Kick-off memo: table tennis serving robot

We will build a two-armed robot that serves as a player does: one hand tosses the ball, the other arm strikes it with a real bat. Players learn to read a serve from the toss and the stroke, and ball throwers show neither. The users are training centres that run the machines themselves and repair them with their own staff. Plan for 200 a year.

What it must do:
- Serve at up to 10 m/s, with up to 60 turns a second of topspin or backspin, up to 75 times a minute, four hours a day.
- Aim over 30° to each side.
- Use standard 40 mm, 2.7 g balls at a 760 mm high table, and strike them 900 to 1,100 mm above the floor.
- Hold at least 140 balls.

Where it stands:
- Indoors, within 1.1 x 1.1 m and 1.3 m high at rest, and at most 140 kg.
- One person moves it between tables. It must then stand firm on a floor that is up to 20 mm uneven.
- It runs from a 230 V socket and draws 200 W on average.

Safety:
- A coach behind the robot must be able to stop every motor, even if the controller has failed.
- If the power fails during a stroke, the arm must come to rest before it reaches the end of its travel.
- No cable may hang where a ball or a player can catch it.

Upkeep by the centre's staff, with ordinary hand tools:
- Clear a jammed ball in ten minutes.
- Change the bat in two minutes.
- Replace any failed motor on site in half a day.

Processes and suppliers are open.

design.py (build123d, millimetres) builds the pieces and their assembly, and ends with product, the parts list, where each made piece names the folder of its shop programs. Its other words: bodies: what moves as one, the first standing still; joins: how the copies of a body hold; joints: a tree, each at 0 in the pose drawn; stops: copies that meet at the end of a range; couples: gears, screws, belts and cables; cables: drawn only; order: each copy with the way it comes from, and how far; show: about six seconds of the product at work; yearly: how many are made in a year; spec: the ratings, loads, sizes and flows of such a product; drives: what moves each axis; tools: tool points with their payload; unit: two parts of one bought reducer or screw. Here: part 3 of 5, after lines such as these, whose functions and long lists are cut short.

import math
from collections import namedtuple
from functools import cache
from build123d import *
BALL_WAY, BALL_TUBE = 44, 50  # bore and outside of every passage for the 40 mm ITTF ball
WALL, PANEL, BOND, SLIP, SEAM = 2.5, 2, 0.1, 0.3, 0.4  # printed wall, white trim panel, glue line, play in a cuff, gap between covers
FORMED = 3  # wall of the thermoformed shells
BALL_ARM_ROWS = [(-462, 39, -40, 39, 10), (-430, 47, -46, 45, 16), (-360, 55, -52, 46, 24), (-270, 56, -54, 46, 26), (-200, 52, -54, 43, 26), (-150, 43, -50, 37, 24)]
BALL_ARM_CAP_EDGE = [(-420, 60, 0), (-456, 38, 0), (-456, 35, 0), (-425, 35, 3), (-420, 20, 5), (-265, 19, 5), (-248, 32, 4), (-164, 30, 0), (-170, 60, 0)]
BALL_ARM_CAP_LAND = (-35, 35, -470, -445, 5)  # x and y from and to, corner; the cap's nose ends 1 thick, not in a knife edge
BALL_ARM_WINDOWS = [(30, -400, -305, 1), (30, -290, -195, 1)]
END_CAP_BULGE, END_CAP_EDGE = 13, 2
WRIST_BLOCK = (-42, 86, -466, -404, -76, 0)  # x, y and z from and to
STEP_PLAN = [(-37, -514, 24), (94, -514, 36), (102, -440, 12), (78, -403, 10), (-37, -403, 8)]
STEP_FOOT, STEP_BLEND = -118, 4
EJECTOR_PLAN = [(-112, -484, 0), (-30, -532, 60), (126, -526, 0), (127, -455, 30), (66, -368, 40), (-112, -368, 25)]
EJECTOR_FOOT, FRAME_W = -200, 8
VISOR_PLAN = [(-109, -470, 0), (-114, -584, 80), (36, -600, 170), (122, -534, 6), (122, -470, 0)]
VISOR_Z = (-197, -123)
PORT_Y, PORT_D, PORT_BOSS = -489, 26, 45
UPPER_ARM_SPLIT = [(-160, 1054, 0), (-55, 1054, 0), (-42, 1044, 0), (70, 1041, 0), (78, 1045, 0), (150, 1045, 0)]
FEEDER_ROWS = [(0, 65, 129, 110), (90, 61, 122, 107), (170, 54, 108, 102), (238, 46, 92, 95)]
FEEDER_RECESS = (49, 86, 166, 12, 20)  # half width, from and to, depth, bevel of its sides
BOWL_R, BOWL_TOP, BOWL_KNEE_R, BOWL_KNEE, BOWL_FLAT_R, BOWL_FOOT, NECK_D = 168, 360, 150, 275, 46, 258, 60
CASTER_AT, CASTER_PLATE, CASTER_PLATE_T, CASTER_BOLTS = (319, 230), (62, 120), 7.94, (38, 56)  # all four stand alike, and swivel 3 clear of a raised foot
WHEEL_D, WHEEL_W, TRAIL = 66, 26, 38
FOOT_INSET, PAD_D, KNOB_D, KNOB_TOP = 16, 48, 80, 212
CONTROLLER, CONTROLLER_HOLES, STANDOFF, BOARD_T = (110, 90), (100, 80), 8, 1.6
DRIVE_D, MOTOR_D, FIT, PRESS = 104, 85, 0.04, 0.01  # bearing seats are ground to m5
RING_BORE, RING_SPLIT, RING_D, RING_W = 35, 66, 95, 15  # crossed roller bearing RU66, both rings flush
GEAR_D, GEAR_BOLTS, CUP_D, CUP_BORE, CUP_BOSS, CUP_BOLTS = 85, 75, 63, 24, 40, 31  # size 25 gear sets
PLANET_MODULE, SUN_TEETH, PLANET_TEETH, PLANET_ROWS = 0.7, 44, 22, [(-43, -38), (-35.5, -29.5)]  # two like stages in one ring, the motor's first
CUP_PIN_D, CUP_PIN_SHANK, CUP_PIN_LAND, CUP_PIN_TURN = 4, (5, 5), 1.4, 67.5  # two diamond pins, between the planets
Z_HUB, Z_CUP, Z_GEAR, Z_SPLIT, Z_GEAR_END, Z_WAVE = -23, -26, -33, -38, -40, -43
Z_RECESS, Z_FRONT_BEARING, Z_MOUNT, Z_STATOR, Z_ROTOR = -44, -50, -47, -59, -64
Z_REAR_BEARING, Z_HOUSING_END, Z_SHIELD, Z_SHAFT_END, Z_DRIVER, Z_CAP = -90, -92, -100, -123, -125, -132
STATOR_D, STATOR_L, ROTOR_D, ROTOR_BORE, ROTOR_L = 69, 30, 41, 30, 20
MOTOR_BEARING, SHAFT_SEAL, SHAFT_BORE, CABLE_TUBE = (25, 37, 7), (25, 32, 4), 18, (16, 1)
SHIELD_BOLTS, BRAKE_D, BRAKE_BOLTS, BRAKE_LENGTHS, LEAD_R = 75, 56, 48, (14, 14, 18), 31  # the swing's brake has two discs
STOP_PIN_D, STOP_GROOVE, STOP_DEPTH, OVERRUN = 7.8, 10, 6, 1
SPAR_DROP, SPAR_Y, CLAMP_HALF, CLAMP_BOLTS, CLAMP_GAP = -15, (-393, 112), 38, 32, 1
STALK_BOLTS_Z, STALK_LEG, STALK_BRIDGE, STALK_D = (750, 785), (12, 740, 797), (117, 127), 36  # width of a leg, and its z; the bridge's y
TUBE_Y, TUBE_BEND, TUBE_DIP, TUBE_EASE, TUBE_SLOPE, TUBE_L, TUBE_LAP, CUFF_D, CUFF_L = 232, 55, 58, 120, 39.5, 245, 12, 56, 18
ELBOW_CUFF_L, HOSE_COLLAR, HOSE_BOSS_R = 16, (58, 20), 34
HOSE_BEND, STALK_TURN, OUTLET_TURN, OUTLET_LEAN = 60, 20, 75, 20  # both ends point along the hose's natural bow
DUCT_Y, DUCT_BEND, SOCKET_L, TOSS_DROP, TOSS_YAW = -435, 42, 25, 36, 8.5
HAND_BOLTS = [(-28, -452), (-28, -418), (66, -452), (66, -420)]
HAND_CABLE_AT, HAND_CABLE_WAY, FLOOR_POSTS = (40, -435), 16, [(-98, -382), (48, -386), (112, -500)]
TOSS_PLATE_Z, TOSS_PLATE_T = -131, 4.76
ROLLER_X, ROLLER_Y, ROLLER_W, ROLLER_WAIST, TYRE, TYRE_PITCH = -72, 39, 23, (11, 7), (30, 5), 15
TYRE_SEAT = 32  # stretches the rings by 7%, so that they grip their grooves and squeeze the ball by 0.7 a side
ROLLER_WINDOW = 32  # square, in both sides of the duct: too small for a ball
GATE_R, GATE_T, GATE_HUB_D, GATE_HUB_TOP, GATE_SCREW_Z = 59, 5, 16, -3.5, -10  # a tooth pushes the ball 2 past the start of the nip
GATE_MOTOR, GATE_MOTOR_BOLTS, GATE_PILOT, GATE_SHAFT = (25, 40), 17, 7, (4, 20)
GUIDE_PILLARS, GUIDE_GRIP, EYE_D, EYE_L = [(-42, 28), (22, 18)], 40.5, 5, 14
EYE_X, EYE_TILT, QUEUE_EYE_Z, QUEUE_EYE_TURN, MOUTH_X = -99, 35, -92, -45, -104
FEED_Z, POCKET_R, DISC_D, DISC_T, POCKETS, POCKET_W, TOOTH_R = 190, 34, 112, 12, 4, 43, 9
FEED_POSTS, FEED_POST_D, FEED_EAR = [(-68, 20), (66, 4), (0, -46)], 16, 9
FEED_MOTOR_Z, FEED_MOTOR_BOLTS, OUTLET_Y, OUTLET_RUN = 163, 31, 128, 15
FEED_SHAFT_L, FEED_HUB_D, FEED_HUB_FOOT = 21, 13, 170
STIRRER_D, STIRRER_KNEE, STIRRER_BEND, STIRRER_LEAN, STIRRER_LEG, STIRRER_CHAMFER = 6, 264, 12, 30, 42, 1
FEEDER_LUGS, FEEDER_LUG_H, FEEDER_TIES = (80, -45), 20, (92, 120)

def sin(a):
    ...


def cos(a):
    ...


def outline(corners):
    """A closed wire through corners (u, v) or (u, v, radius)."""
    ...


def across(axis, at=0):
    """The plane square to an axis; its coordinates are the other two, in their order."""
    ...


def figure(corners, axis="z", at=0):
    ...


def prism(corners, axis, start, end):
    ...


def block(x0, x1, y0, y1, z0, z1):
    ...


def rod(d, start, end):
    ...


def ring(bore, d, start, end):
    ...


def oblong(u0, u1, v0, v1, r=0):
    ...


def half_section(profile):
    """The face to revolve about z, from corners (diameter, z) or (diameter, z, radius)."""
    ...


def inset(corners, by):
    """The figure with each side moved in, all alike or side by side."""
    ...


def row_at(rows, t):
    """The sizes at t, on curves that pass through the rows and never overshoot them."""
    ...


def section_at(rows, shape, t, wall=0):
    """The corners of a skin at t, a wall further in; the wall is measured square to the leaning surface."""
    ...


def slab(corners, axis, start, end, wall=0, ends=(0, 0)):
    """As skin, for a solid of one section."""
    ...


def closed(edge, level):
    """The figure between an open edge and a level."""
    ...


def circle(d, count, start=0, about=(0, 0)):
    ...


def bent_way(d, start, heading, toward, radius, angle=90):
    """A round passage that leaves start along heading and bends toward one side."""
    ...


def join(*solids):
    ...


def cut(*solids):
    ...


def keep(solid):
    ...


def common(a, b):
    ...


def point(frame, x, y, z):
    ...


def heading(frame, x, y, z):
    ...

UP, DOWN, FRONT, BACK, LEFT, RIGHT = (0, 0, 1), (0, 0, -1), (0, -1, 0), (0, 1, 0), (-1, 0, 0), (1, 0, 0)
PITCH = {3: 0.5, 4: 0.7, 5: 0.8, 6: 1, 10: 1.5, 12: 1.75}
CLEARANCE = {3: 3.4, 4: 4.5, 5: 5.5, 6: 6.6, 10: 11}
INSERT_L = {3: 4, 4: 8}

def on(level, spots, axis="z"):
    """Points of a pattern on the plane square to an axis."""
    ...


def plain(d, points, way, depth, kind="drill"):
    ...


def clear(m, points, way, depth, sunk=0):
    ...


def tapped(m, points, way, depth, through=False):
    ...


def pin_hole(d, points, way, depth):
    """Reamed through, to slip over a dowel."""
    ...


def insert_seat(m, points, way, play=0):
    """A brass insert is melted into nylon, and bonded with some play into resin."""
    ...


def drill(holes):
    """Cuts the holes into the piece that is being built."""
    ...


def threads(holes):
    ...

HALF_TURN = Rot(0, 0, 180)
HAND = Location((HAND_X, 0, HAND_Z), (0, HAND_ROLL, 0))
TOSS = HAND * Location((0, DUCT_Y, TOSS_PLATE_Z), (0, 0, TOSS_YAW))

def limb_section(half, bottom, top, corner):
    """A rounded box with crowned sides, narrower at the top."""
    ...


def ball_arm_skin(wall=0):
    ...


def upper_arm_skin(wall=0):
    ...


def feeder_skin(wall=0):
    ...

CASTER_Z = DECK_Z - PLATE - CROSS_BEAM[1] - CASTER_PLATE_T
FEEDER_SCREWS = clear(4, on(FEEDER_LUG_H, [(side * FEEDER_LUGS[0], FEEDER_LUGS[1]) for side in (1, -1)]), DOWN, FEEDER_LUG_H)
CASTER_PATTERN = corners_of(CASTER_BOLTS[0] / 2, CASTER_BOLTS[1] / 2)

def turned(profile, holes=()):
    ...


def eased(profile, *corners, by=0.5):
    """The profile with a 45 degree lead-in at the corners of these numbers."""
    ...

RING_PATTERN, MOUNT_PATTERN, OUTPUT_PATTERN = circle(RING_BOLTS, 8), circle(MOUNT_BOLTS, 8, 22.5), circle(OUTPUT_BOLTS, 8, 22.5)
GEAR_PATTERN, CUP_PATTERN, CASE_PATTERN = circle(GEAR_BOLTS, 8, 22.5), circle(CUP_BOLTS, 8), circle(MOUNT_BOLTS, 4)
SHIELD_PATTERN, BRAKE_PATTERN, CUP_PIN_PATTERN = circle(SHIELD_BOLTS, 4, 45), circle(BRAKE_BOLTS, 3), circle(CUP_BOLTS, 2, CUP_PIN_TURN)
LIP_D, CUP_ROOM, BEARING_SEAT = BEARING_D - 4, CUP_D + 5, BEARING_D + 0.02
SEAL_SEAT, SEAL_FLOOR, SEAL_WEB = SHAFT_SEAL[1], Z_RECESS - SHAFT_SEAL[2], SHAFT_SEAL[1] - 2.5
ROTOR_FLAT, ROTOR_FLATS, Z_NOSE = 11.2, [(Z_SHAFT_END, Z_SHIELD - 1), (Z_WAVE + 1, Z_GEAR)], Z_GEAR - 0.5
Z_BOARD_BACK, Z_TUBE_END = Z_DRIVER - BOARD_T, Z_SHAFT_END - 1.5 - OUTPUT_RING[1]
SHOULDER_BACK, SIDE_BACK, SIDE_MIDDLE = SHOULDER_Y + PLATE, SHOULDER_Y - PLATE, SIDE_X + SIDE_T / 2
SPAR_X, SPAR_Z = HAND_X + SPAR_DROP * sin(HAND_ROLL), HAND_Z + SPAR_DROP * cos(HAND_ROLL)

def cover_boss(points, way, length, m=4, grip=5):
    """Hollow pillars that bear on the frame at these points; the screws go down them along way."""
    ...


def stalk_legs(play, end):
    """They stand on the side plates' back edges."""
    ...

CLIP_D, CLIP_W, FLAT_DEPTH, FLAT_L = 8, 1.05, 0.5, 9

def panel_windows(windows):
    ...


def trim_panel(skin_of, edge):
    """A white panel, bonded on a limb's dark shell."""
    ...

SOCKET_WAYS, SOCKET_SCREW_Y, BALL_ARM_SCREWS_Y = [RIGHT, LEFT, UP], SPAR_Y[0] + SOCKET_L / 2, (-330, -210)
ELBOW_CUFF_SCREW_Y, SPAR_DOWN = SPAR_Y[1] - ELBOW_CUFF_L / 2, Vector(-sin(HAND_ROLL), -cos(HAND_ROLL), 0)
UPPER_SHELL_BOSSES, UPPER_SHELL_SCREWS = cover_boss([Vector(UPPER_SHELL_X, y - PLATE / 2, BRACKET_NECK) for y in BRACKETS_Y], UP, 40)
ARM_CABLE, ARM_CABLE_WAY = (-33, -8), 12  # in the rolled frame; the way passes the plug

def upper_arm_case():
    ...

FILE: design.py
@cache
def make_upper_arm_shell():
    with BuildPart() as shell:
        join(upper_arm_case())
        keep(prism(closed(UPPER_ARM_SPLIT, 900), "x", 100, 400))
        join(*[common(boss, upper_arm_skin(WALL / 2)) for boss in UPPER_SHELL_BOSSES])
        drill(UPPER_SHELL_SCREWS)
    return shell.part


BALL_ARM_BOSSES, BALL_ARM_SCREWS = cover_boss([Vector(0, y, SPAR_DROP - BALL_TUBE / 2) for y in BALL_ARM_SCREWS_Y], UP, 16, 3)


@cache
def make_ball_arm_shell():
    """Slides on over the spar from behind."""
    with BuildPart() as shell:
        join(ball_arm_skin())
        cut(ball_arm_skin(WALL))
        join(*[common(boss, ball_arm_skin(WALL / 2)) for boss in BALL_ARM_BOSSES])
        cut(rod(BALL_TUBE + 0.4, (0, -170, SPAR_DROP), (0, -140, SPAR_DROP)), rod(ARM_CABLE_WAY, (ARM_CABLE[0], -170, ARM_CABLE[1]), (ARM_CABLE[0], -140, ARM_CABLE[1])))
        cut(block(-27, 37, -470, WRIST_BLOCK[3] + 2, -70, -28), *panel_windows(BALL_ARM_WINDOWS))
        drill(BALL_ARM_SCREWS)
    return shell.part


@cache
def make_ball_arm_cap():
    with BuildPart() as cap:
        join(trim_panel(ball_arm_skin, BALL_ARM_CAP_EDGE))
        cut(prism(oblong(*BALL_ARM_CAP_LAND), "z", 0, 80))
    return cap.part


@cache
def make_end_cap():
    y, half, foot, top, _ = BALL_ARM_ROWS[0]
    section = section_at(BALL_ARM_ROWS, limb_section, y)
    with BuildPart() as cap:
        join(prism(section, "y", y - BOND - 2 * END_CAP_BULGE, y - BOND))
        keep(prism([(y, foot - 2), (y - 2, foot - 2), (y - END_CAP_BULGE - 5, (foot + top) / 2, 62), (y - 2, top + 2), (y, top + 2)], "x", -half - 5, half + 5))
        fillet([edge for edge in cap.edges() if edge.bounding_box().max.Y < y - 1 and len([f for f in cap.faces() if edge in f.edges() and f.normal_at().Y < -0.3]) == 1], END_CAP_EDGE)
        cut(slab(oblong(-half + 9, half - 9, -22, 22, 5), "y", y - 6, y + 1))
    return cap.part


DUCT_START, DUCT_DOWN = (0, SPAR_Y[0], SPAR_DROP), SPAR_DROP - DUCT_BEND


def cuff_screws(y, ways):
    """Through a cuff into the spar, in the rolled frame; their tips end flush with its bore."""
    return [hole for way in ways for hole in clear(3, [Vector(0, y, SPAR_DROP) + Vector(way) * (CUFF_D / 2 + 1)], -Vector(way), 5, 1)]


SOCKET_SCREWS, HAND_INSERTS = cuff_screws(SOCKET_SCREW_Y, SOCKET_WAYS), insert_seat(4, on(WRIST_BLOCK[4], HAND_BOLTS), UP)
QUEUE_EYE = Location(Plane((0, DUCT_Y, QUEUE_EYE_Z), z_dir=(cos(QUEUE_EYE_TURN), sin(QUEUE_EYE_TURN), 0))) * Pos(0, 0, BALL_WAY / 2 + 0.5)


def eye_boss(eye):
    """Holds a ball eye whose face lies just outside the ball way."""
    join(eye * rod(EYE_D + 4, (0, 0, 0), (0, 0, 10)))
    cut(eye * rod(EYE_D + 2 * BOND, (0, 0, -3), (0, 0, EYE_L)))


def down_duct(d):
    return [bent_way(d, DUCT_START, FRONT, DOWN, DUCT_BEND), rod(d, (0, DUCT_Y, DUCT_DOWN), (0, DUCT_Y, WRIST_BLOCK[4]))]


@cache
def make_wrist_block():
    """Hangs the hand from the spar, and turns the balls down into it."""
    plan, (foot, top) = oblong(*WRIST_BLOCK[:4], 12), WRIST_BLOCK[4:]
    with BuildPart() as wrist:
        join(slab(plan, "z", foot, top, 0, (0, 5)))
        cut(slab(plan, "z", foot, top, WALL, (0, 5)))
        cut(ball_arm_skin(-SEAM))
        cut(block(-50, 39, -480, -390, BALL_ARM_ROWS[0][2] - SEAM, 10))
        join(*down_duct(BALL_TUBE), rod(CUFF_D + 1, (0, SPAR_Y[0] - 3, SPAR_DROP), (0, SPAR_Y[0] + SOCKET_L, SPAR_DROP)))
        join(*[rod(12, (x, y, foot), (x, y, foot + 14)) for x, y in HAND_BOLTS])
        cut(*down_duct(BALL_WAY), rod(BALL_TUBE + 0.2, DUCT_START, (0, SPAR_Y[0] + SOCKET_L, SPAR_DROP)))
        drill(SOCKET_SCREWS + HAND_INSERTS + plain(HAND_CABLE_WAY, on(foot, [HAND_CABLE_AT]), UP, WALL + 1))
    return wrist.part


PORT_PROFILE = [(PORT_D + 4, -8), (PORT_D + 4, -1), (PORT_BOSS, -1), (PORT_BOSS, 3, 1.5), (PORT_BOSS - 7, 3), (PORT_BOSS - 8, 6, 1.5), (PORT_D, 6, 1), (PORT_D, -6), (0, -6), (0, -8)]


@cache
def make_hand_step():
    top = WRIST_BLOCK[4]
    with BuildPart() as step:
        join(slab(STEP_PLAN, "z", STEP_FOOT, top, 0, (None, 4)))
        join(Solid.make_loft([across("z", z) * outline(inset(STEP_PLAN, by)) for z, by in ((STEP_FOOT, -STEP_BLEND), (STEP_FOOT + STEP_BLEND, -0.3 * STEP_BLEND), (STEP_FOOT + 3 * STEP_BLEND, 0.2))]))  # the foot flares into the ejector
        cut(slab(STEP_PLAN, "z", STEP_FOOT, top, WALL, (None, 4)))
        join(rod(BALL_TUBE, (0, DUCT_Y, STEP_FOOT), (0, DUCT_Y, top - 1)), *[rod(10, (x, y, STEP_FOOT), (x, y, top - 1)) for x, y in HAND_BOLTS])
        cut(rod(PORT_D + 2, (0, PORT_Y, top - 8), (0, PORT_Y, top)))
        with Locations((0, PORT_Y, top)):  # the round opening on top vents the gate motor, which stands under it
            add(Solid.revolve(half_section(PORT_PROFILE), 360, Axis.Z))
        eye_boss(QUEUE_EYE)  # sees the third ball over the gate wheel
        drill(plain(3, on(top, circle(PORT_D / 2, 6, 0, (0, PORT_Y))), DOWN, 10))
        drill(plain(BALL_WAY, [(0, DUCT_Y, top)], DOWN, 50) + clear(4, on(top, HAND_BOLTS), DOWN, 50) + plain(HAND_CABLE_WAY, on(top, [HAND_CABLE_AT]), DOWN, 5))
    return step.part


FLOOR_SEAM, TOSS_IN_HAND = EJECTOR_FOOT + 7, HAND.inverse() * TOSS
FLOOR_SCREWS, FLOOR_INSERTS = clear(3, on(EJECTOR_FOOT, FLOOR_POSTS), UP, 8, 3), insert_seat(3, on(FLOOR_SEAM, FLOOR_POSTS), UP, BOND)


@cache
def ejector_solid(wall):
    """Round-edged at top and bottom, also along the face that takes the visor."""
    solid = prism(inset(EJECTOR_PLAN, wall), "z", EJECTOR_FOOT + wall, STEP_FOOT - wall)
    return solid.fillet(5 - wall, [e for e in solid.edges() if abs(e.tangent_at(0.5).Z) < 0.1])


def visor_side(depth):
    """All that lies less than depth behind the ejector's face."""
    (x0, y0, _), nose, (x2, y2, _) = EJECTOR_PLAN[:3]
    beyond = [(2 * x0 - nose[0], 2 * y0 - nose[1], 0), nose, (2 * x2 - nose[0], 2 * y2 - nose[1], 0), (2 * x2 - nose[0], -700, 0), (2 * x0 - nose[0], -700, 0)]
    return prism(inset(beyond, [-depth, -depth, 0, 0, 0]), "z", EJECTOR_FOOT - 5, STEP_FOOT + 5)


@cache
def ejector_case():
    with BuildPart() as case:
        join(ejector_solid(0))
        cut(ejector_solid(WALL))
        join(*[rod(9, (x, y, EJECTOR_FOOT + 1), (x, y, STEP_FOOT - 1)) for x, y in FLOOR_POSTS])
        cut(visor_side(FRAME_W))
    return case.part


@cache
def make_ejector_housing():
    seat = TOSS_PLATE_Z + TOSS_PLATE_T
    with BuildPart() as housing:
        join(ejector_case())
        cut(block(-200, 200, -600, -300, FLOOR_SEAM, -300))
        join(rod(BALL_TUBE, (0, DUCT_Y, seat), (0, DUCT_Y, STEP_FOOT - 1)), *[rod(10, (x, y, seat), (x, y, STEP_FOOT - 1)) for x, y in HAND_BOLTS])
        cut(TOSS_IN_HAND * rod(BALL_WAY, (MOUTH_X + 10, 0, -TOSS_DROP), (MOUTH_X - 30, 0, -TOSS_DROP)))  # the mouth faces the paddle
        drill(plain(BALL_WAY, [(0, DUCT_Y, STEP_FOOT)], DOWN, 20) + clear(4, on(STEP_FOOT, HAND_BOLTS), DOWN, 20) + FLOOR_INSERTS)
        drill(plain(HAND_CABLE_WAY, on(STEP_FOOT, [HAND_CABLE_AT]), DOWN, 5) + plain(GATE_MOTOR[0] + 2, [(0, PORT_Y, STEP_FOOT)], DOWN, 5))
    return housing.part


@cache
def make_ejector_floor():
    with BuildPart() as floor:
        join(ejector_case())
        keep(block(-200, 200, -600, -300, FLOOR_SEAM, -300))
        drill(FLOOR_SCREWS)
    return floor.part


@cache
def make_visor_frame():
    with BuildPart() as frame:
        join(ejector_solid(0))
        keep(visor_side(FRAME_W - BOND))
        cut(block(EJECTOR_PLAN[0][0] + 7, EJECTOR_PLAN[2][0] - 7, -600, -400, VISOR_Z[0] + WALL, VISOR_Z[1] - WALL))
    return frame.part


@cache
def make_visor():
    with BuildPart() as visor:
        for wall, mode in ((0, Mode.ADD), (WALL, Mode.SUBTRACT)):
            solid = prism(inset(VISOR_PLAN, wall), "z", VISOR_Z[0] + wall, VISOR_Z[1] - wall)
            add(solid.fillet(3.5 - wall, [e for e in solid.edges() if abs(e.tangent_at(0.5).Z) < 0.1]), mode=mode)
        keep(visor_side(-BOND))
    return visor.part


# ======================================================================== Toss mechanism
def in_hand(spots):
    return [tuple(point(TOSS_IN_HAND, x, y, 0))[:2] for x, y in spots]


ROLLERS, TOSS_MOTOR_BOLTS = [(ROLLER_X, -ROLLER_Y), (ROLLER_X, ROLLER_Y)], [(-9.5, 0), (9.5, 0)]
TOSS_DRIVER_AT, TOSS_DRIVER_BOLTS = (56, -490), [(-36, 0), (36, 0)]
TOSS_PLATE_OUTLINE = [(-92, -476, 6), (-70, -503, 10), (100, -508, 6), (100, -462, 10), (70, -404, 8), (20, -394, 20), (-92, -390, 6)]
TOSS_PLATE_SCREWS = clear(4, on(0, HAND_BOLTS), UP, TOSS_PLATE_T)
TOSS_MOTOR_SCREWS = clear(3, on(TOSS_PLATE_T, in_hand([(x + u, y + v) for x, y in ROLLERS for u, v in TOSS_MOTOR_BOLTS])), DOWN, TOSS_PLATE_T)
GATE_MOTOR_SCREWS = clear(3, on(0, circle(GATE_MOTOR_BOLTS, 2, 0, (0, PORT_Y))), UP, TOSS_PLATE_T)
TOSS_PLATE_TAPS = tapped(4, on(0, in_hand(GUIDE_PILLARS)), UP, TOSS_PLATE_T, True) + tapped(3, on(0, [(TOSS_DRIVER_AT[0] + u, TOSS_DRIVER_AT[1]) for u, _ in TOSS_DRIVER_BOLTS]), UP, TOSS_PLATE_T, True)
TOSS_PLATE_HOLES = TOSS_PLATE_SCREWS + TOSS_MOTOR_SCREWS + GATE_MOTOR_SCREWS + TOSS_PLATE_TAPS + plain(GATE_PILOT, [(0, PORT_Y, 0)], UP, TOSS_PLATE_T)


@cache
def make_toss_plate(drilled=True):
    with BuildPart() as plate:
        extrude(figure(TOSS_PLATE_OUTLINE), TOSS_PLATE_T, dir=UP)
        drill(plain(BALL_WAY, [(0, DUCT_Y, 0)], UP, TOSS_PLATE_T) + plain(HAND_CABLE_WAY, on(0, [HAND_CABLE_AT]), UP, TOSS_PLATE_T) + TOSS_PLATE_HOLES * drilled)
    return plate.part


GATE = HAND * Pos(0, PORT_Y, TOSS_PLATE_Z)
GUIDE_FOOT = -TOSS_DROP - BALL_TUBE / 2 - 1
GUIDE_SCREWS = clear(4, on(GUIDE_FOOT, GUIDE_PILLARS), UP, -GUIDE_FOOT, -GUIDE_FOOT - GUIDE_GRIP)
TOSS_EYE = Location(Plane((EYE_X, 0, -TOSS_DROP), z_dir=(0, cos(EYE_TILT), sin(EYE_TILT)))) * Pos(0, 0, BALL_WAY / 2 + 0.5)

def toss_duct(d):
    return [rod(d + 1, (0, 0, 0), (0, 0, -TOSS_DROP - d / 2 - 0.2)), rod(d, (0, 0, -TOSS_DROP), (MOUTH_X, 0, -TOSS_DROP))]


@cache
def toss_chamber():
    """The ball drops into a pocket of the gate wheel, whose next tooth pushes it up the duct into the rollers and bears the queue."""
    slot, window = GATE_T / 2 + 0.8, ROLLER_WINDOW / 2
    with BuildPart() as chamber:
        join(*toss_duct(BALL_TUBE), *[rod(11, (x, y, -GUIDE_GRIP), (x, y, 0)) for x, y in GUIDE_PILLARS])
        eye_boss(TOSS_EYE)
        cut(*toss_duct(BALL_WAY))
        cut(*[rod(TYRE_SEAT + 2 * TYRE[1] + 2, (x, y, -TOSS_DROP - ROLLER_W / 2 - 3), (x, y, 0)) for x, y in ROLLERS])
        cut(Pos(ROLLER_X, 0, -TOSS_DROP) * prism(oblong(-window, window, -window, window, 2), "y", -ROLLER_Y, ROLLER_Y))
        cut(TOSS.inverse() * GATE * rod(2 * GATE_R + 2, (0, 0, -TOSS_DROP - slot), (0, 0, -TOSS_DROP + slot)))
        drill(GUIDE_SCREWS)
    return chamber.part


@cache
def make_toss_guide():
    with BuildPart() as guide:
        join(toss_chamber())
        keep(block(-200, 200, -200, 200, -TOSS_DROP, 0))
    return guide.part


@cache
def make_toss_tray():
    """Comes off to free a dented ball."""
    with BuildPart() as tray:
        join(toss_chamber())
        keep(block(-200, 200, -200, 200, -200, -TOSS_DROP))
    return tray.part


GATE_INSERT = plain(4, [(0, -GATE_HUB_D / 2, GATE_SCREW_Z)], BACK, INSERT_L[3] + 0.5)


@cache
def make_gate_wheel():
    """A quarter turn passes one ball, and no push on the queue turns it. Its teeth show through the visor."""
    (shaft, length), pocket_r = GATE_SHAFT, DUCT_Y - PORT_Y
    with BuildPart() as wheel:
        with BuildSketch(Plane.XY.offset(-TOSS_DROP)):
            Circle(GATE_R)
            with PolarLocations(pocket_r + GATE_R / 2, POCKETS):
                SlotCenterToCenter(GATE_R, POCKET_W, mode=Mode.SUBTRACT)
        extrude(amount=GATE_T / 2, both=True)
        fillet([edge for edge in wheel.edges().filter_by(Axis.Z) if math.hypot(edge.center().X, edge.center().Y) > GATE_R - 0.01], 3)
        revolve(half_section([(0, -TOSS_DROP), (GATE_HUB_D + 12, -TOSS_DROP), (GATE_HUB_D, 12 - TOSS_DROP), (GATE_HUB_D, GATE_HUB_TOP), (0, GATE_HUB_TOP)]), Axis.Z)
        cut(common(rod(shaft + 2 * BOND, (0, 0, TOSS_PLATE_T - length), (0, 0, 0)), block(-shaft, shaft, FLAT_DEPTH - BOND - shaft / 2, shaft, -length, 0)))  # for the motor's flatted shaft
        drill(GATE_INSERT + clear(3, [GATE_INSERT[0].at], BACK, GATE_HUB_D / 2 - 1))
    return wheel.part


ROLLER_D, ROLLER_BORE = TYRE_SEAT + 4, 4
ROLLER_GROOVES = [(TYRE_SEAT, -TYRE_PITCH / 2, TYRE[1]), (ROLLER_WAIST[0], 0, ROLLER_WAIST[1]), (TYRE_SEAT, TYRE_PITCH / 2, TYRE[1])]  # diameter, middle, width
ROLLER_PROFILE = [
    (ROLLER_BORE + 0.02, -ROLLER_W / 2), (ROLLER_D, -ROLLER_W / 2),
    *[corner for d, z, width in ROLLER_GROOVES for corner in ((ROLLER_D, z - width / 2), (d, z - width / 2), (d, z + width / 2), (ROLLER_D, z + width / 2))],
    (ROLLER_D, ROLLER_W / 2), (ROLLER_BORE + 0.02, ROLLER_W / 2),
]
ROLLER_HOLES = tapped(3, [(ROLLER_WAIST[0] / 2, 0, 0)], LEFT, (ROLLER_WAIST[0] - ROLLER_BORE) / 2 + 0.7, True)


@cache
def make_toss_roller():
    """Two rubber rings make a vee that centres the ball; the gate wheel runs in the waist between them."""
    return turned(ROLLER_PROFILE, ROLLER_HOLES)


# ======================================================================== Ball tube
DIP, SLOPE = Vector(-cos(TUBE_DIP), 0, -sin(TUBE_DIP)), Vector(-cos(TUBE_SLOPE), 0, -sin(TUBE_SLOPE))
EASE_SIDE = Vector(-sin(TUBE_DIP), 0, cos(TUBE_DIP))
ELBOW_START = Vector(SPAR_X, TUBE_Y - TUBE_BEND, SPAR_Z)
ELBOW_TURNED = ELBOW_START + (Vector(BACK) + DIP) * TUBE_BEND
TUBE_TOP = ELBOW_TURNED + (DIP * sin(TUBE_DIP - TUBE_SLOPE) + EASE_SIDE * (1 - cos(TUBE_DIP - TUBE_SLOPE))) * TUBE_EASE
TUBE_FOOT = TUBE_TOP + SLOPE * (TUBE_LAP + TUBE_L)
RISE, LAP_D = Vector(-sin(TUBE_SLOPE), 0, cos(TUBE_SLOPE)), (BALL_TUBE + BALL_WAY) / 2
ELBOW_CUFF_SCREWS = [hole._replace(at=point(HAND, *hole.at), way=heading(HAND, *hole.way)) for hole in cuff_screws(ELBOW_CUFF_SCREW_Y, (RIGHT, LEFT))]
STALK_SCREWS = clear(5, on(STALK_BRIDGE[1], [(side * SIDE_MIDDLE, z) for side in (-1, 1) for z in STALK_BOLTS_Z], "y"), FRONT, STALK_BRIDGE[1] - SIDE_BACK)
BALL_TUBE_PROFILE = [(BALL_WAY, -TUBE_LAP), (LAP_D - 0.6, -TUBE_LAP), (LAP_D, 0.3 - TUBE_LAP), (LAP_D, 0), (BALL_TUBE, 0), (BALL_TUBE, TUBE_L), (BALL_WAY, TUBE_L)]


@cache
def make_tube_elbow():
    """Screwed to the spar by its cuff, and bonded flush to the ball tube by a half lap."""
    spar_end = Vector(SPAR_X, SPAR_Y[1], SPAR_Z)
    mouth = spar_end + Vector(FRONT) * ELBOW_CUFF_L

    def way(d):
        return [rod(d, spar_end, ELBOW_START), bent_way(d, ELBOW_START, BACK, DIP, TUBE_BEND), bent_way(d, ELBOW_TURNED, DIP, EASE_SIDE, TUBE_EASE, TUBE_DIP - TUBE_SLOPE)]

    with BuildPart() as elbow:
        join(*way(BALL_TUBE), rod(CUFF_D + 1, spar_end + Vector(BACK) * 3, mouth), rod(BALL_TUBE, TUBE_TOP, TUBE_TOP + SLOPE * TUBE_LAP))
        cut(*way(BALL_WAY), rod(BALL_TUBE + 2 * BOND, spar_end, mouth), rod(LAP_D + 2 * BOND, TUBE_TOP, TUBE_TOP + SLOPE * TUBE_LAP))
        drill(ELBOW_CUFF_SCREWS)
    return elbow.part


@cache
def make_ball_tube():
    return turned(BALL_TUBE_PROFILE)


def hose_end(start, ahead, toward, turn):
    """The floor of a hose socket after a bend; its thumb screw lies along x."""
    start, ahead, toward = Vector(start), Vector(ahead), Vector(toward)
    return Location(Plane(start + (ahead * sin(turn) + toward * (1 - cos(turn))) * HOSE_BEND, ahead.cross(toward), ahead * cos(turn) + toward * sin(turn)))


def hose_socket(at):
    """Takes a hose cuff; a thumb screw in the cuff's groove keeps it, so that the hose comes off to be emptied or cleared."""
    boss = at * Location(Plane((HOSE_BOSS_R, 0, CUFF_L / 2), z_dir=LEFT))
    join(at * rod(CUFF_D, (0, 0, 0), (0, 0, CUFF_L)), at * Solid.make_cone(BALL_TUBE / 2 - 2, CUFF_D / 2, 4, Plane((0, 0, -4))), boss * rod(12, (0, 0, 0), (0, 0, 9)))
    cut(at * rod(BALL_TUBE + 2 * SLIP, (0, 0, 0), (0, 0, CUFF_L)), boss * rod(CLEARANCE[4], (0, 0, 0), (0, 0, 12)), boss * rod(5, (0, 0, 0), (0, 0, INSERT_L[4])))


HOSE_TOP = hose_end(TUBE_FOOT, SLOPE, RISE, STALK_TURN)


@cache
def make_tube_stalk():
    """Stands on the torso's side plates, holds the tube's foot and takes the hose"""
    (width, foot, top), mouth = STALK_LEG, TUBE_FOOT - SLOPE * TUBE_LAP
    root, head = Vector(0, STALK_BRIDGE[0], (foot + top) / 2), TUBE_FOOT + SLOPE * 8
    lean = (head - root).normalized()
    with BuildPart() as stalk:
        join(rod(STALK_D, root - lean * 12, head))
        keep(block(-200, 200, STALK_BRIDGE[0], 300, 600, 900))
        join(*stalk_legs(0, STALK_BRIDGE[0]), prism(oblong(-SIDE_MIDDLE - width / 2, SIDE_MIDDLE + width / 2, foot, top, 3), "y", *STALK_BRIDGE))
        cut(rod(STALK_D - 8, root - lean * 12, head - lean * (CUFF_D / 2 + 8)))
        join(rod(CUFF_D, mouth, TUBE_FOOT), bent_way(CUFF_D - 2, TUBE_FOOT, SLOPE, RISE, HOSE_BEND, STALK_TURN))
        hose_socket(HOSE_TOP)
        cut(rod(BALL_TUBE + 2 * BOND, TUBE_FOOT, mouth), bent_way(BALL_WAY, TUBE_FOOT, SLOPE, RISE, HOSE_BEND, STALK_TURN))
        drill(STALK_SCREWS)
    return stalk.part


# ======================================================================== Feeder
NECK_FOOT, NECK_SOCKET, OUTLET_X = FEED_Z + BALL_TUBE / 2 + 1, 10, POCKET_R
FEED_EYE_Y, FEED_MOTOR_PATTERN = 80, circle(FEED_MOTOR_BOLTS, 6, 90, (0, POCKET_R))[:3]
FEED_HUB_SCREWS_Z, STIRRER_FOOT = (FEED_HUB_FOOT + 7, FEED_Z), FEED_MOTOR_Z + FEED_SHAFT_L + 0.5


FEEDER_TIE_SPOTS = on(-SEAM / 2, [(side * FEEDER_TIES[0], FEEDER_TIES[1]) for side in (-1, 1)], "y")
FEEDER_PILLARS, FEEDER_TIE_SCREWS = cover_boss(FEEDER_TIE_SPOTS, BACK, 90)
FEEDER_INSERTS = insert_seat(4, FEEDER_TIE_SPOTS, FRONT, BOND)


def feeder_half():
    x, z = FEEDER_TIES
    with BuildPart() as half:
        join(feeder_skin())
        cut(feeder_skin(WALL))
        join(*[common(block(side * (x - 8), side * 130, -14, 0, z - 8, z + 8), feeder_skin(WALL / 2)) for side in (-1, 1)])  # two screws from behind tie the halves
        keep(block(-200, 200, -200, -SEAM / 2, 0, 300))
        drill(plain(NECK_D + 1, [(0, 0, FEEDER_ROWS[-1][0] + 1)], DOWN, 8))
    return half.part


@cache
def make_feeder_front():
    (half, foot, top, depth, bevel), (x, y) = FEEDER_RECESS, FEEDER_LUGS
    low, high = (Vector(0, -row_at(FEEDER_ROWS, z)[1], z) for z in (foot, top))
    face, height = Plane((low + high) / 2, RIGHT, Vector(RIGHT).cross(high - low)), (high - low).length

    def recess(wall):
        return Solid.make_loft([face.offset(z) * outline(inset(oblong(-half, half, -height / 2, height / 2, 6), -wall - z * sin(bevel) / cos(bevel))) for z in (3, -depth - wall)], ruled=True)

    with BuildPart() as front:
        join(feeder_half())
        join(common(recess(WALL + 1), feeder_skin(WALL / 2)))
        cut(recess(0))
        join(*[common(block(side * (x - 8), side * 130, y - 8, y + 8, 0, FEEDER_LUG_H), feeder_skin(WALL / 2)) for side in (-1, 1)])  # lugs on the deck
        drill(FEEDER_SCREWS + FEEDER_INSERTS)
    return front.part


@cache
def make_feeder_back():
    with BuildPart() as back:
        join(feeder_half())
        join(*[common(pillar, feeder_skin(WALL / 2)) for pillar in FEEDER_PILLARS])
        drill(FEEDER_TIE_SCREWS)
        cut(rod(BALL_TUBE + 1, (-OUTLET_X, -150, FEED_Z), (-OUTLET_X, -40, FEED_Z)))  # the outlet
        cut(prism(oblong(-4.5, 4.5, -POCKET_R - 4.5, 0, 4), "z", FEED_Z, BOWL_FOOT))  # slot for the stirrer
    return back.part


FEED_POST_L = FEED_Z - FEED_EAR
FEED_POST_PROFILE = eased([(0, 0), (FEED_POST_D, 0), (FEED_POST_D, FEED_POST_L), (0, FEED_POST_L)], 1, 2)
FEED_POST_HOLES = tapped(5, [(0, 0, 0)], UP, 14) + tapped(5, [(0, 0, FEED_POST_L)], DOWN, 14)
FEED_EAR_SCREWS = clear(5, on(FEED_Z + FEED_EAR, FEED_POSTS), DOWN, 2 * FEED_EAR)
FEED_MOTOR_SCREWS = clear(3, on(FEED_Z, FEED_MOTOR_PATTERN), DOWN, FEED_Z - FEED_MOTOR_Z, FEED_Z - FEED_MOTOR_Z - 6)


@cache
def make_feed_post():
    return turned(FEED_POST_PROFILE, FEED_POST_HOLES)


def stirrer_way(start, end):
    return rod(STIRRER_D + 2 * SLIP, (0, POCKET_R, start), (0, POCKET_R, end))


def feed_way(d):
    start = Vector(0, 0, FEED_Z)
    return [bent_way(d, start, RIGHT, BACK, POCKET_R), rod(d, (OUTLET_X, POCKET_R, FEED_Z), (OUTLET_X, OUTLET_Y, FEED_Z))]


@cache
def feed_chamber():
    """The ball drops into a pocket of the disc, rides a quarter turn and is pushed off along the tangent"""
    centre, slot = (0, POCKET_R), DISC_T / 2 + 0.8
    with BuildPart() as chamber:
        join(rod(DISC_D + 8, (*centre, FEED_Z - FEED_EAR), (*centre, FEED_Z + FEED_EAR)), *[rod(FEED_POST_D + 8, (x, y, FEED_Z - FEED_EAR), (x, y, FEED_Z + FEED_EAR)) for x, y in FEED_POSTS])
        join(*[rod(2 * FEED_EAR - 2, (x, y, FEED_Z), (*centre, FEED_Z)) for x, y in FEED_POSTS])
        join(*feed_way(BALL_TUBE))
        join(rod(BALL_TUBE + 2, (0, 0, FEED_Z - BALL_TUBE / 2 - 0.5), (0, 0, NECK_FOOT)), rod(NECK_D + 6, (0, 0, NECK_FOOT - 3), (0, 0, NECK_FOOT + NECK_SOCKET)), rod(40, (*centre, FEED_MOTOR_Z), (*centre, FEED_Z)))
        join(rod(EYE_D + 5, (OUTLET_X, FEED_EYE_Y, FEED_Z - 20), (OUTLET_X, FEED_EYE_Y, FEED_Z - 33)))
        cut(*feed_way(BALL_WAY))
        cut(rod(BALL_WAY + 1, (0, 0, FEED_Z - BALL_WAY / 2 - 0.3), (0, 0, NECK_FOOT)), rod(NECK_D + 2 * BOND, (0, 0, NECK_FOOT), (0, 0, NECK_FOOT + NECK_SOCKET)), rod(DISC_D + 2, (*centre, FEED_Z - slot), (*centre, FEED_Z + slot)))
        cut(rod(FEED_HUB_D + 2 * SLIP, (*centre, FEED_HUB_FOOT - 0.5), (*centre, FEED_Z)), stirrer_way(FEED_Z, BOWL_FOOT), block(-3, 3, BALL_TUBE / 2, POCKET_R, NECK_FOOT, BOWL_FOOT))
        drill(FEED_EAR_SCREWS + FEED_MOTOR_SCREWS + plain(12.3, [(*centre, FEED_MOTOR_Z)], UP, FEED_Z - FEED_MOTOR_Z) + plain(EYE_D + 0.2, [(OUTLET_X, FEED_EYE_Y, FEED_Z - 33)], UP, 14))
        cut(rod(8, (0, POCKET_R + DISC_D / 2 - 2, FEED_Z), (0, POCKET_R + DISC_D / 2 + 6, FEED_Z)), rod(4, (*centre, FEED_HUB_SCREWS_Z[0]), (0, POCKET_R + 25, FEED_HUB_SCREWS_Z[0])))  # ways for the key to both set screws
    return chamber.part


@cache
def make_feed_tray():
    with BuildPart() as tray:
        join(feed_chamber())
        keep(block(-200, 200, -200, 200, 0, FEED_Z))
    return tray.part


@cache
def make_feed_lid():
    with BuildPart() as lid:
        join(feed_chamber())
        keep(block(-200, 200, -200, 200, FEED_Z, 300))
    return lid.part


DISC_HOLES = plain(FEED_HUB_D, [(0, 0, DISC_T)], DOWN, DISC_T, "ream") + plain(3.2, [(0, POCKET_R - POCKET_W / 2 + 0.2, DISC_T / 2)], FRONT, 7.5)
FEED_HUB_PROFILE = eased([(d, z) for d, z, _ in oblong(STIRRER_D + 0.03, FEED_HUB_D - FIT, FEED_HUB_FOOT, FEED_Z + DISC_T / 2)], 1, 2)
FEED_HUB_HOLES = tapped(3, [(0, FEED_HUB_D / 2, z) for z in FEED_HUB_SCREWS_Z], FRONT, 4.5, True)


@cache
def make_feed_hub():
    """The upper set screw grips the stirrer and is the disc's drive pin. The lower one is locked in place as a key on the motor's flat,
    so that disc and stirrer lift off with the lid and the bowl, after three thumb screws"""
    return turned(FEED_HUB_PROFILE, FEED_HUB_HOLES)


@cache
def make_stirrer():
    """Breaks the arch that balls build over the bowl's outlet."""
    knee, leg = Vector(0, 0, STIRRER_KNEE), Vector(sin(STIRRER_LEAN), 0, cos(STIRRER_LEAN))
    bent = knee + Vector(1 - cos(STIRRER_LEAN), 0, sin(STIRRER_LEAN)) * STIRRER_BEND
    with BuildPart() as stirrer:
        join(rod(STIRRER_D, (0, 0, STIRRER_FOOT), knee), bent_way(STIRRER_D, knee, UP, RIGHT, STIRRER_BEND, STIRRER_LEAN), rod(STIRRER_D, bent, bent + leg * STIRRER_LEG))
        chamfer([face.edge() for face in stirrer.faces().filter_by(GeomType.PLANE)], STIRRER_CHAMFER)
    return stirrer.part


@cache
def make_feed_disc():
    """A tooth pushes its ball along the outlet with its round corner."""
    pushing = [Vector(DISC_D / 2, -POCKET_W / 2).rotate(Axis.Z, 360 * k / POCKETS) for k in range(POCKETS)]
    with BuildPart() as disc:
        with BuildSketch() as teeth:
            Circle(DISC_D / 2)
            with PolarLocations(POCKET_R + DISC_D / 4, POCKETS):
                SlotCenterToCenter(DISC_D / 2, POCKET_W, mode=Mode.SUBTRACT)
            fillet([teeth.vertices().sort_by_distance(corner)[0] for corner in pushing], TOOTH_R)
        extrude(amount=DISC_T)
        drill(DISC_HOLES)
    return disc.part


OUTLET_BEND, OUTLET_SIDE = Vector(OUTLET_X, OUTLET_Y + OUTLET_RUN, FEED_Z), Vector(-sin(OUTLET_LEAN), 0, cos(OUTLET_LEAN))
HOSE_FOOT = hose_end(OUTLET_BEND, BACK, OUTLET_SIDE, OUTLET_TURN)


@cache
def make_outlet_elbow():
    """Bonded to the back cover, it slips over the chamber's outlet and turns the queue up into the hose"""
    start, ahead = Vector(OUTLET_X, OUTLET_Y, FEED_Z), Vector(FRONT)

    def way(d):
        return [rod(d, start, OUTLET_BEND), bent_way(d, OUTLET_BEND, BACK, OUTLET_SIDE, HOSE_BEND, OUTLET_TURN)]

    with BuildPart() as elbow:
        join(rod(CUFF_D + 10, start + ahead * 12, start + ahead * 55))
        cut(HALF_TURN * feeder_skin(-BOND))
        join(rod(CUFF_D, start - ahead * 3, start + ahead * 13), *way(BALL_TUBE))
        hose_socket(HOSE_FOOT)
        cut(*way(BALL_WAY))
        cut(rod(BALL_TUBE + 2 * SLIP, start - ahead * SLIP, start + ahead * 55))
    return elbow.part


SAUCER_R = 75  # the neck's flange follows the bowl's cone, and spreads a push on the rim
SAUCER_Z = BOWL_FOOT + (BOWL_KNEE - BOWL_FOOT) * (SAUCER_R - BOWL_FLAT_R) / (BOWL_KNEE_R - BOWL_FLAT_R) - BOND
NECK_PROFILE = [
    (BALL_WAY, NECK_FOOT), (NECK_D - 1, NECK_FOOT), (NECK_D, NECK_FOOT + 0.5), (NECK_D, BOWL_FOOT - 6), (2 * BOWL_FLAT_R, BOWL_FOOT - 4), (2 * SAUCER_R, SAUCER_Z - 2), (2 * SAUCER_R, SAUCER_Z),
    (2 * BOWL_FLAT_R, BOWL_FOOT - BOND), (NECK_D + 20, BOWL_FOOT), (BALL_TUBE, BOWL_FOOT), (BALL_TUBE, BOWL_FOOT + FORMED), (BALL_WAY + 2, BOWL_FOOT + FORMED), (BALL_WAY, BOWL_FOOT + FORMED - 1),
]
BOWL_HOLE, STIRRER_HOLE = BALL_TUBE + 1, 9


def bowl_section(wall, top):
    """The bowl seen from the side, a wall inside its skin."""
    rim = BOWL_R + (BOWL_R - BOWL_KNEE_R) * (top - BOWL_TOP) / (BOWL_TOP - BOWL_KNEE)
    moved = inset([(0, BOWL_FOOT, 0), (BOWL_FLAT_R, BOWL_FOOT, 0), (BOWL_KNEE_R, BOWL_KNEE, 16), (rim, top, 0), (0, top, 0)], [wall, wall, wall, 0, 0])
    return figure(moved, "y")


@cache
def make_bowl_neck():
    with BuildPart() as neck:
        revolve(half_section(NECK_PROFILE), Axis.Z)
        cut(stirrer_way(NECK_FOOT, BOWL_TOP))  # the stirrer's upper bearing
    return neck.part


@cache
def make_bowl():
    with BuildPart() as bowl:
        revolve(bowl_section(0, BOWL_TOP), Axis.Z)
        revolve(bowl_section(FORMED, BOWL_TOP + 1), Axis.Z, mode=Mode.SUBTRACT)
        cut(rod(BOWL_HOLE, (0, 0, 0), (0, 0, BOWL_TOP)), rod(STIRRER_HOLE, (0, POCKET_R, 0), (0, POCKET_R, BOWL_TOP)))
    return bowl.part


# ======================================================================== Bought: standard parts
def hexagon(flats, start, end):
    return prism(circle(flats / cos(30), 6), "z", start, end)


def male(d, start, end):
    return [{"male": True, "d": d, "pitch": PITCH[d], "from": [0, 0, start], "to": [0, 0, end]}]


CAP_HEADS = {3: (5.5, 2.5), 4: (7, 3), 5: (8.5, 4), 6: (10, 5), 10: (16, 8)}  # ISO 4762: head and key
THUMB_HEADS, SHOULDER_SCREW = {4: (16, 3.5), 5: (20, 4), 6: (24, 5)}, (6, 10, 9.5)  # DIN 653; ISO 7379: shoulder, its length, thread


@cache
def make_cap_screw(d, length):
    head, key = CAP_HEADS[d]
    with BuildPart() as screw:
        revolve(half_section(eased([(0, -length), (d, -length), (d, 0), (head, 0), (head, d), (0, d)], 1, 4, by=d / 10)), Axis.Z)
        cut(hexagon(key, 0.45 * d, d))
    return screw.part


@cache
def make_set_screw(d, length):
    with BuildPart() as screw:
        revolve(half_section(eased([(0, -length), (d, -length), (d, 0), (0, 0)], 1, by=0.12 * d)), Axis.Z)
        cut(hexagon(d / 2, -0.4 * length, 0))
    return screw.part


@cache
def make_thumb_screw(d, length):
    head, height = THUMB_HEADS[d]
    return turned(eased([(0, -length), (d, -length), (d, 0), (head, 0), (head, height), (0, height)], 1, 3, 4, by=d / 10))


@cache
def make_shoulder_screw():
    d, length, thread = SHOULDER_SCREW
    with BuildPart() as screw:
        revolve(half_section(eased([(0, -thread), (5, -thread), (5, 0), (d, 0), (d, length), (10, length), (10, length + 4.5), (0, length + 4.5)], 1, 6)), Axis.Z)
        cut(hexagon(3, length + 2, length + 4.5))
    return screw.part


@cache
def make_bearing_ring(size, outer):
    bore, d, width = size
    split = bore + 0.32 * (d - bore)
    return turned([(a, z) for a, z, _ in (oblong(split + 0.1, d, 0, width) if outer else oblong(bore, split, 0, width))])


@cache
def make_e_clip():
    with BuildPart() as clip:
        join(ring(CLIP_D, 2 * CLIP_D, 0, 1))
        cut(block(0, CLIP_D, -3.3, 3.3, 0, 1))
    return clip.part


@cache
def make_dowel(d, length):
    return turned(eased([(0, 0), (d, 0), (d, length), (0, length)], 1, 2, by=d / 10))


@cache
def make_diamond_pin():
    """The hub's spigot centres the gear. This pin's head is relieved along x, the radius, and bears only the way the torque goes."""
    (shank_d, shank_l), r, land = CUP_PIN_SHANK, CUP_PIN_D / 2, CUP_PIN_LAND / 2
    shoulder, tip = shank_l - 0.2, shank_l + Z_HUB - Z_CUP  # the shoulder lies just under the hub's face
    with BuildPart() as pin:
        revolve(half_section(eased([(0, 0), (shank_d, 0), (shank_d, shoulder), (CUP_PIN_D, shoulder), (CUP_PIN_D, tip), (0, tip)], 1, 4, by=0.4)), Axis.Z)
        for side in (1, -1):
            cut(prism([(side * land, r), (side * (r - 0.4), 0), (side * land, -r), (side * CUP_PIN_D, -r), (side * CUP_PIN_D, r)], "z", shoulder, tip))
    return pin.part


@cache
def make_earth_nut():
    with BuildPart() as nut:
        join(hexagon(7, 0, 3.2))
        cut(rod(4, (0, 0, 0), (0, 0, 3.2)))
    return nut.part


@cache
def make_insert(m):
    return turned([(d, z) for d, z, _ in oblong(m, m + 1, -INSERT_L[m], 0)])


@cache
def make_hose_cuff():
    """The hose's helix screws into the collar, which swivels on the spigot."""
    (d, length), spigot, middle = HOSE_COLLAR, BALL_TUBE, CUFF_L / 2
    return turned([
        (BALL_WAY, 0), (spigot - 1, 0), (spigot, 0.5), (spigot, middle - 2.5), (spigot - 2, middle - 2.5), (spigot - 2, middle + 2.5), (spigot, middle + 2.5), (spigot, CUFF_L),
        (d, CUFF_L), (d, CUFF_L + length), (spigot + 0.4, CUFF_L + length), (spigot + 0.4, CUFF_L + 3), (BALL_WAY, CUFF_L + 3)])


@cache
def make_tyre():
    with BuildPart() as tyre:
        Torus((TYRE[0] + TYRE[1]) / 2, TYRE[1] / 2)
    return tyre.part


SPACERS = {"drive": (Z_SHIELD - Z_DRIVER, 14, 9), "board": (STANDOFF, 5, 5.5)}  # body, stud, thread


@cache
def make_spacer(kind):
    length, stud, thread = SPACERS[kind]
    with BuildPart() as spacer:
        join(hexagon(5.5, 0, length), rod(3, (0, 0, 0), (0, 0, -stud)))
        cut(rod(3, (0, 0, length), (0, 0, length - thread)))
    return spacer.part


def spacer_threads(kind):
    length, stud, thread = SPACERS[kind]
    return male(3, 0, -stud) + threads(tapped(3, [(0, 0, length)], DOWN, thread))


LUG_T = 1


@cache
def make_grommet(d, length):
    return turned([(0.78 * d, -length), (d + 0.04, -length), (d + 0.04, 0), (1.2 * d, 0), (1.2 * d, 1), (0.78 * d, 1)])


@cache
def make_earth_lug():
    with BuildPart() as lug:
        join(rod(9, (0, 0, 0), (0, 0, LUG_T)), block(-2, 2, 0, 9, 0, LUG_T), rod(4, (0, 8, 2), (0, 17, 2)))
        cut(rod(4.3, (0, 0, 0), (0, 0, LUG_T)))
    return lug.part


@cache
def make_bowl_rim():
    """Edge trim, cut to length."""
    inner = BOWL_R - FORMED - 1.9
    with BuildPart() as rim:
        revolve(figure(oblong(inner - 2.5, BOWL_R + 4, BOWL_TOP - 8, BOWL_TOP + 4, 2.5), "y"), Axis.Z)
        cut(ring(2 * inner, 2 * BOWL_R + BOND, BOWL_TOP - 8, BOWL_TOP + BOND))
    return rim.part


# ======================================================================== Bought: casters and feet
CASTER_MOUNT_T, AXLE = 3, (TRAIL, 0, WHEEL_D / 2 - CASTER_Z)
CASTER_SCREWS = clear(6, on(-CASTER_MOUNT_T, CASTER_PATTERN), UP, CASTER_MOUNT_T)
PAD_H, SOCKET_Z, SPINDLE_END, KNOB_FOOT = 19, (23, 43), 28, 176
SOCKET_THREAD = tapped(12, [(0, 0, SOCKET_Z[1])], DOWN, SOCKET_Z[1] - SPINDLE_END, True)


@cache
def make_caster_mount():
    with BuildPart() as mount:
        with BuildSketch():
            RectangleRounded(CASTER_BOLTS[0] + 14, CASTER_BOLTS[1] + 14, 6)
        extrude(amount=-CASTER_MOUNT_T)
        revolve(half_section([(0, -CASTER_MOUNT_T), (44, -CASTER_MOUNT_T), (44, -10), (10, -10), (10, -18), (16, -18), (16, -21), (0, -21)]), Axis.Z)
        drill(CASTER_SCREWS)
    return mount.part


@cache
def make_caster_fork():
    leg, z = WHEEL_W / 2 + 0.5, AXLE[2]
    with BuildPart() as fork:
        join(ring(10.1, 44, -17.9, -10.05))
        for side in (-1, 1):
            join(prism([(-14, -17.9, 0), (20, -17.9, 0), (TRAIL + 22, z - 9, 9), (TRAIL - 12, z - 9, 9), (-14, -30, 6)], "y", side * leg, side * (leg + 2.5)))
        join(rod(8, (TRAIL, -leg, z), (TRAIL, leg, z)), *[rod(13, (TRAIL, side * leg, z), (TRAIL, side * (leg + 5), z)) for side in (-1, 1)])
    return fork.part


@cache
def make_caster_wheel():
    half = WHEEL_W / 2
    return turned([(8.1, -half - 0.4), (16, -half - 0.4), (16, -half), (WHEEL_D, -half, 4), (WHEEL_D, half, 4), (16, half), (16, half + 0.4), (8.1, half + 0.4)])


@cache
def make_knob_screw():
    rim = KNOB_TOP - 18
    with BuildPart() as knob:
        revolve(half_section([(0, SPINDLE_END), (12, SPINDLE_END), (12, KNOB_FOOT), (34, KNOB_FOOT, 2), (35, rim - 7), (46, rim - 7, 1), (46, rim), (KNOB_D, rim, 8.5), (KNOB_D, KNOB_TOP, 8.5), (58, KNOB_TOP), (44, KNOB_TOP - 3), (0, KNOB_TOP - 3)]), Axis.Z)
        with BuildSketch(Plane.XY.offset(rim - 1)), PolarLocations(KNOB_D / 2 + 6.5, 7):
            Circle(10)
        extrude(amount=20, mode=Mode.SUBTRACT)
    return knob.part


@cache
def make_foot_socket():
    with BuildPart() as socket:
        join(hexagon(18, *SOCKET_Z), rod(14, (0, 0, PAD_H - 10), (0, 0, SOCKET_Z[0])))
        drill(SOCKET_THREAD)
    return socket.part


@cache
def make_foot_pad():
    return turned([(0, 0), (PAD_D, 0, 1), (PAD_D - 5, PAD_H - 2, 3), (22, PAD_H + 1), (14, PAD_H + 1), (14, PAD_H - 10), (0, PAD_H - 10)])


# ======================================================================== Bought: parts of a joint drive
RING_SCREWS = clear(4, on(0, RING_PATTERN), DOWN, RING_W, 4.4)
CUP_SCREWS, GEAR_SCREWS = clear(3, on(Z_CUP, CUP_PATTERN), UP, Z_HUB - Z_CUP), clear(3, on(Z_GEAR_END, GEAR_PATTERN), UP, Z_GEAR - Z_GEAR_END)
CUP_HOLES = CUP_SCREWS + pin_hole(CUP_PIN_D, on(Z_CUP, CUP_PIN_PATTERN), UP, Z_HUB - Z_CUP)
SUN_D, PLANET_D, BRAKE_HUB_D, ENCODER_D = PLANET_MODULE * SUN_TEETH, PLANET_MODULE * PLANET_TEETH, 33.6, 34
DRIVER_PLUG = (12.6, 7.4, 17)
Z_PLUG = Z_BOARD_BACK - DRIVER_PLUG[2]


def brake_screws(length):
    return clear(3, on(Z_SHIELD - length, BRAKE_PATTERN), UP, length)


def plugged_socket(width, depth, height):
    """A socket with its plug in it; the cut corner is the key."""
    u, v = width / 2, depth / 2
    return prism([(-u, -v), (u, -v), (u, v - 1.5), (u - 1.5, v), (-u, v)], "z", 0, height)


def flatted_hub(profile, start, end):
    with BuildPart() as hub:
        revolve(half_section(profile), Axis.Z)
        join(common(block(ROTOR_FLAT, CUP_BORE, -CUP_BORE, CUP_BORE, start, end), rod(CUP_BORE + 1, (0, 0, start), (0, 0, end))))
    return hub.part


@cache
def make_output_race():
    return turned([(RING_BORE, -RING_W), (RING_SPLIT - 0.1, -RING_W), (RING_SPLIT - 0.1, -9), (RING_SPLIT + 3, -7.5), (RING_SPLIT - 0.1, -6), (RING_SPLIT - 0.1, 0), (RING_BORE, 0)], clear(4, on(0, OUTPUT_PATTERN), DOWN, RING_W))


@cache
def make_fixed_race():
    return turned([(RING_SPLIT, -RING_W), (RING_D, -RING_W), (RING_D, 0), (RING_SPLIT, 0), (RING_SPLIT, -6), (RING_SPLIT + 3.1, -7.5), (RING_SPLIT, -9)], RING_SCREWS)


@cache
def make_stop_pin():
    top = RING_SCREWS[0].sunk + STOP_DEPTH - 1
    with BuildPart() as pin:
        revolve(half_section([(0, -20), (4, -20), (4, 0), (STOP_PIN_D, 0), (STOP_PIN_D, top), (0, top)]), Axis.Z)
        cut(hexagon(3, top - 3, top))
    return pin.part


@cache
def make_circular_spline():
    return turned([(d, z) for d, z, _ in oblong(CUP_D + 0.1, GEAR_D - 0.02, Z_GEAR_END, Z_GEAR)], GEAR_SCREWS)


@cache
def make_flexspline():
    return turned([(CUP_BORE, Z_CUP), (CUP_BOSS, Z_CUP), (CUP_BOSS + 2, Z_HUB - 0.8), (CUP_D - 1.2, Z_HUB - 0.8), (CUP_D - 1.2, Z_GEAR_END), (CUP_D, Z_GEAR_END), (CUP_D, Z_HUB), (CUP_BORE, Z_HUB)], CUP_HOLES)


@cache
def make_wave_generator():
    return flatted_hub([(CUP_BORE, Z_WAVE), (32, Z_WAVE), (32, Z_GEAR_END), (CUP_D - 1.3, Z_GEAR_END), (CUP_D - 1.3, Z_NOSE), (CUP_BORE, Z_NOSE)], Z_GEAR_END, Z_NOSE)


def planets(d, start, end):
    return [rod(d, (*spot, start), (*spot, end)) for spot in circle(SUN_D + PLANET_D, 4, 22.5)]


@cache
def make_ring_gear():
    """Wide enough for both rows of planets."""
    bore, rim, (foot, _), (_, top) = SUN_D + 2 * PLANET_D, CUP_ROOM - 0.5, *PLANET_ROWS
    return turned([(bore, foot), (rim, foot), (rim, Z_GEAR_END), (GEAR_D - 0.02, Z_GEAR_END), (GEAR_D - 0.02, Z_GEAR), (rim, Z_GEAR), (rim, top), (bore, top)], GEAR_SCREWS)


@cache
def make_sun_wheel():
    foot, top = PLANET_ROWS[0]
    return flatted_hub([(d, z) for d, z, _ in oblong(CUP_BORE, SUN_D, foot, top - 0.1)], foot + 1, top - 0.1)


@cache
def make_first_carrier():
    """Bears the first row of planets, and is the sun of the second."""
    (foot, plate), (sun, top) = PLANET_ROWS
    with BuildPart() as carrier:
        join(ring(CUP_BORE + 1, SUN_D + 2 * PLANET_D - 0.1, plate, sun - 0.1), ring(CUP_BORE + 1, SUN_D, sun - 0.1, top), *planets(PLANET_D - 0.2, foot, plate))
    return carrier.part


@cache
def make_planet_carrier():
    foot, top = PLANET_ROWS[1]
    with BuildPart() as carrier:
        join(ring(CUP_BORE, CUP_D, Z_CUP, Z_HUB), *planets(6, top, Z_CUP), *planets(PLANET_D - 0.2, foot, top))
        drill(CUP_HOLES)
    return carrier.part

@cache
def make_shaft_seal():
    """Keeps the gears' grease out of the motor and the brake."""
    bore, d, _ = SHAFT_SEAL
    return turned([(bore + 1.5, SEAL_FLOOR), (d + 0.04, SEAL_FLOOR), (d + 0.04, Z_RECESS), (d - 2, Z_RECESS), (d - 2, SEAL_FLOOR + 1.5), (bore + 3, SEAL_FLOOR + 1.5), (bore + 3, Z_RECESS - 0.3), (bore + 1, Z_RECESS - 0.3), (bore, Z_RECESS - 1.2)])


@cache
def make_tube_seal():
    """Grips the cable tube; its lip presses on the rotor shaft's end, and closes the gap between the two."""
    bore, d, lip = CABLE_TUBE[0] - 0.5, CABLE_TUBE[0] + 6, Z_NOSE - 0.2
    return turned([(bore, Z_NOSE + 1.6), (d - 1, lip), (d, lip), (d, Z_NOSE + 0.6), (bore + 2.4, Z_NOSE + 2), (d, Z_NOSE + 2), (d, Z_NOSE + 4.5), (bore, Z_NOSE + 4.5)])


@cache
def make_stator():
    foot = Z_STATOR - STATOR_L
    return turned([(ROTOR_D + 3, foot), (STATOR_D - 2, foot), (STATOR_D, foot + 1), (STATOR_D, Z_STATOR), (ROTOR_D + 3, Z_STATOR), (ROTOR_D + 1, Z_ROTOR), (ROTOR_D + 1, Z_ROTOR - ROTOR_L)])


@cache
def make_magnet_rotor():
    return turned([(d, z) for d, z, _ in oblong(ROTOR_BORE, ROTOR_D, Z_ROTOR - ROTOR_L, Z_ROTOR)])


@cache
def make_brake(length):
    return turned([(d, z) for d, z, _ in oblong(BRAKE_HUB_D + 0.4, BRAKE_D, Z_SHIELD - length, Z_SHIELD)], brake_screws(length))


@cache
def make_brake_hub(length):
    end = Z_SHIELD - length + 2
    return flatted_hub([(CUP_BORE, end), (BRAKE_HUB_D, end), (BRAKE_HUB_D, Z_SHIELD - 1), (CUP_BORE + 4, Z_SHIELD - 1), (CUP_BORE + 4, Z_SHIELD), (CUP_BORE, Z_SHIELD)], end, Z_SHIELD - 2)
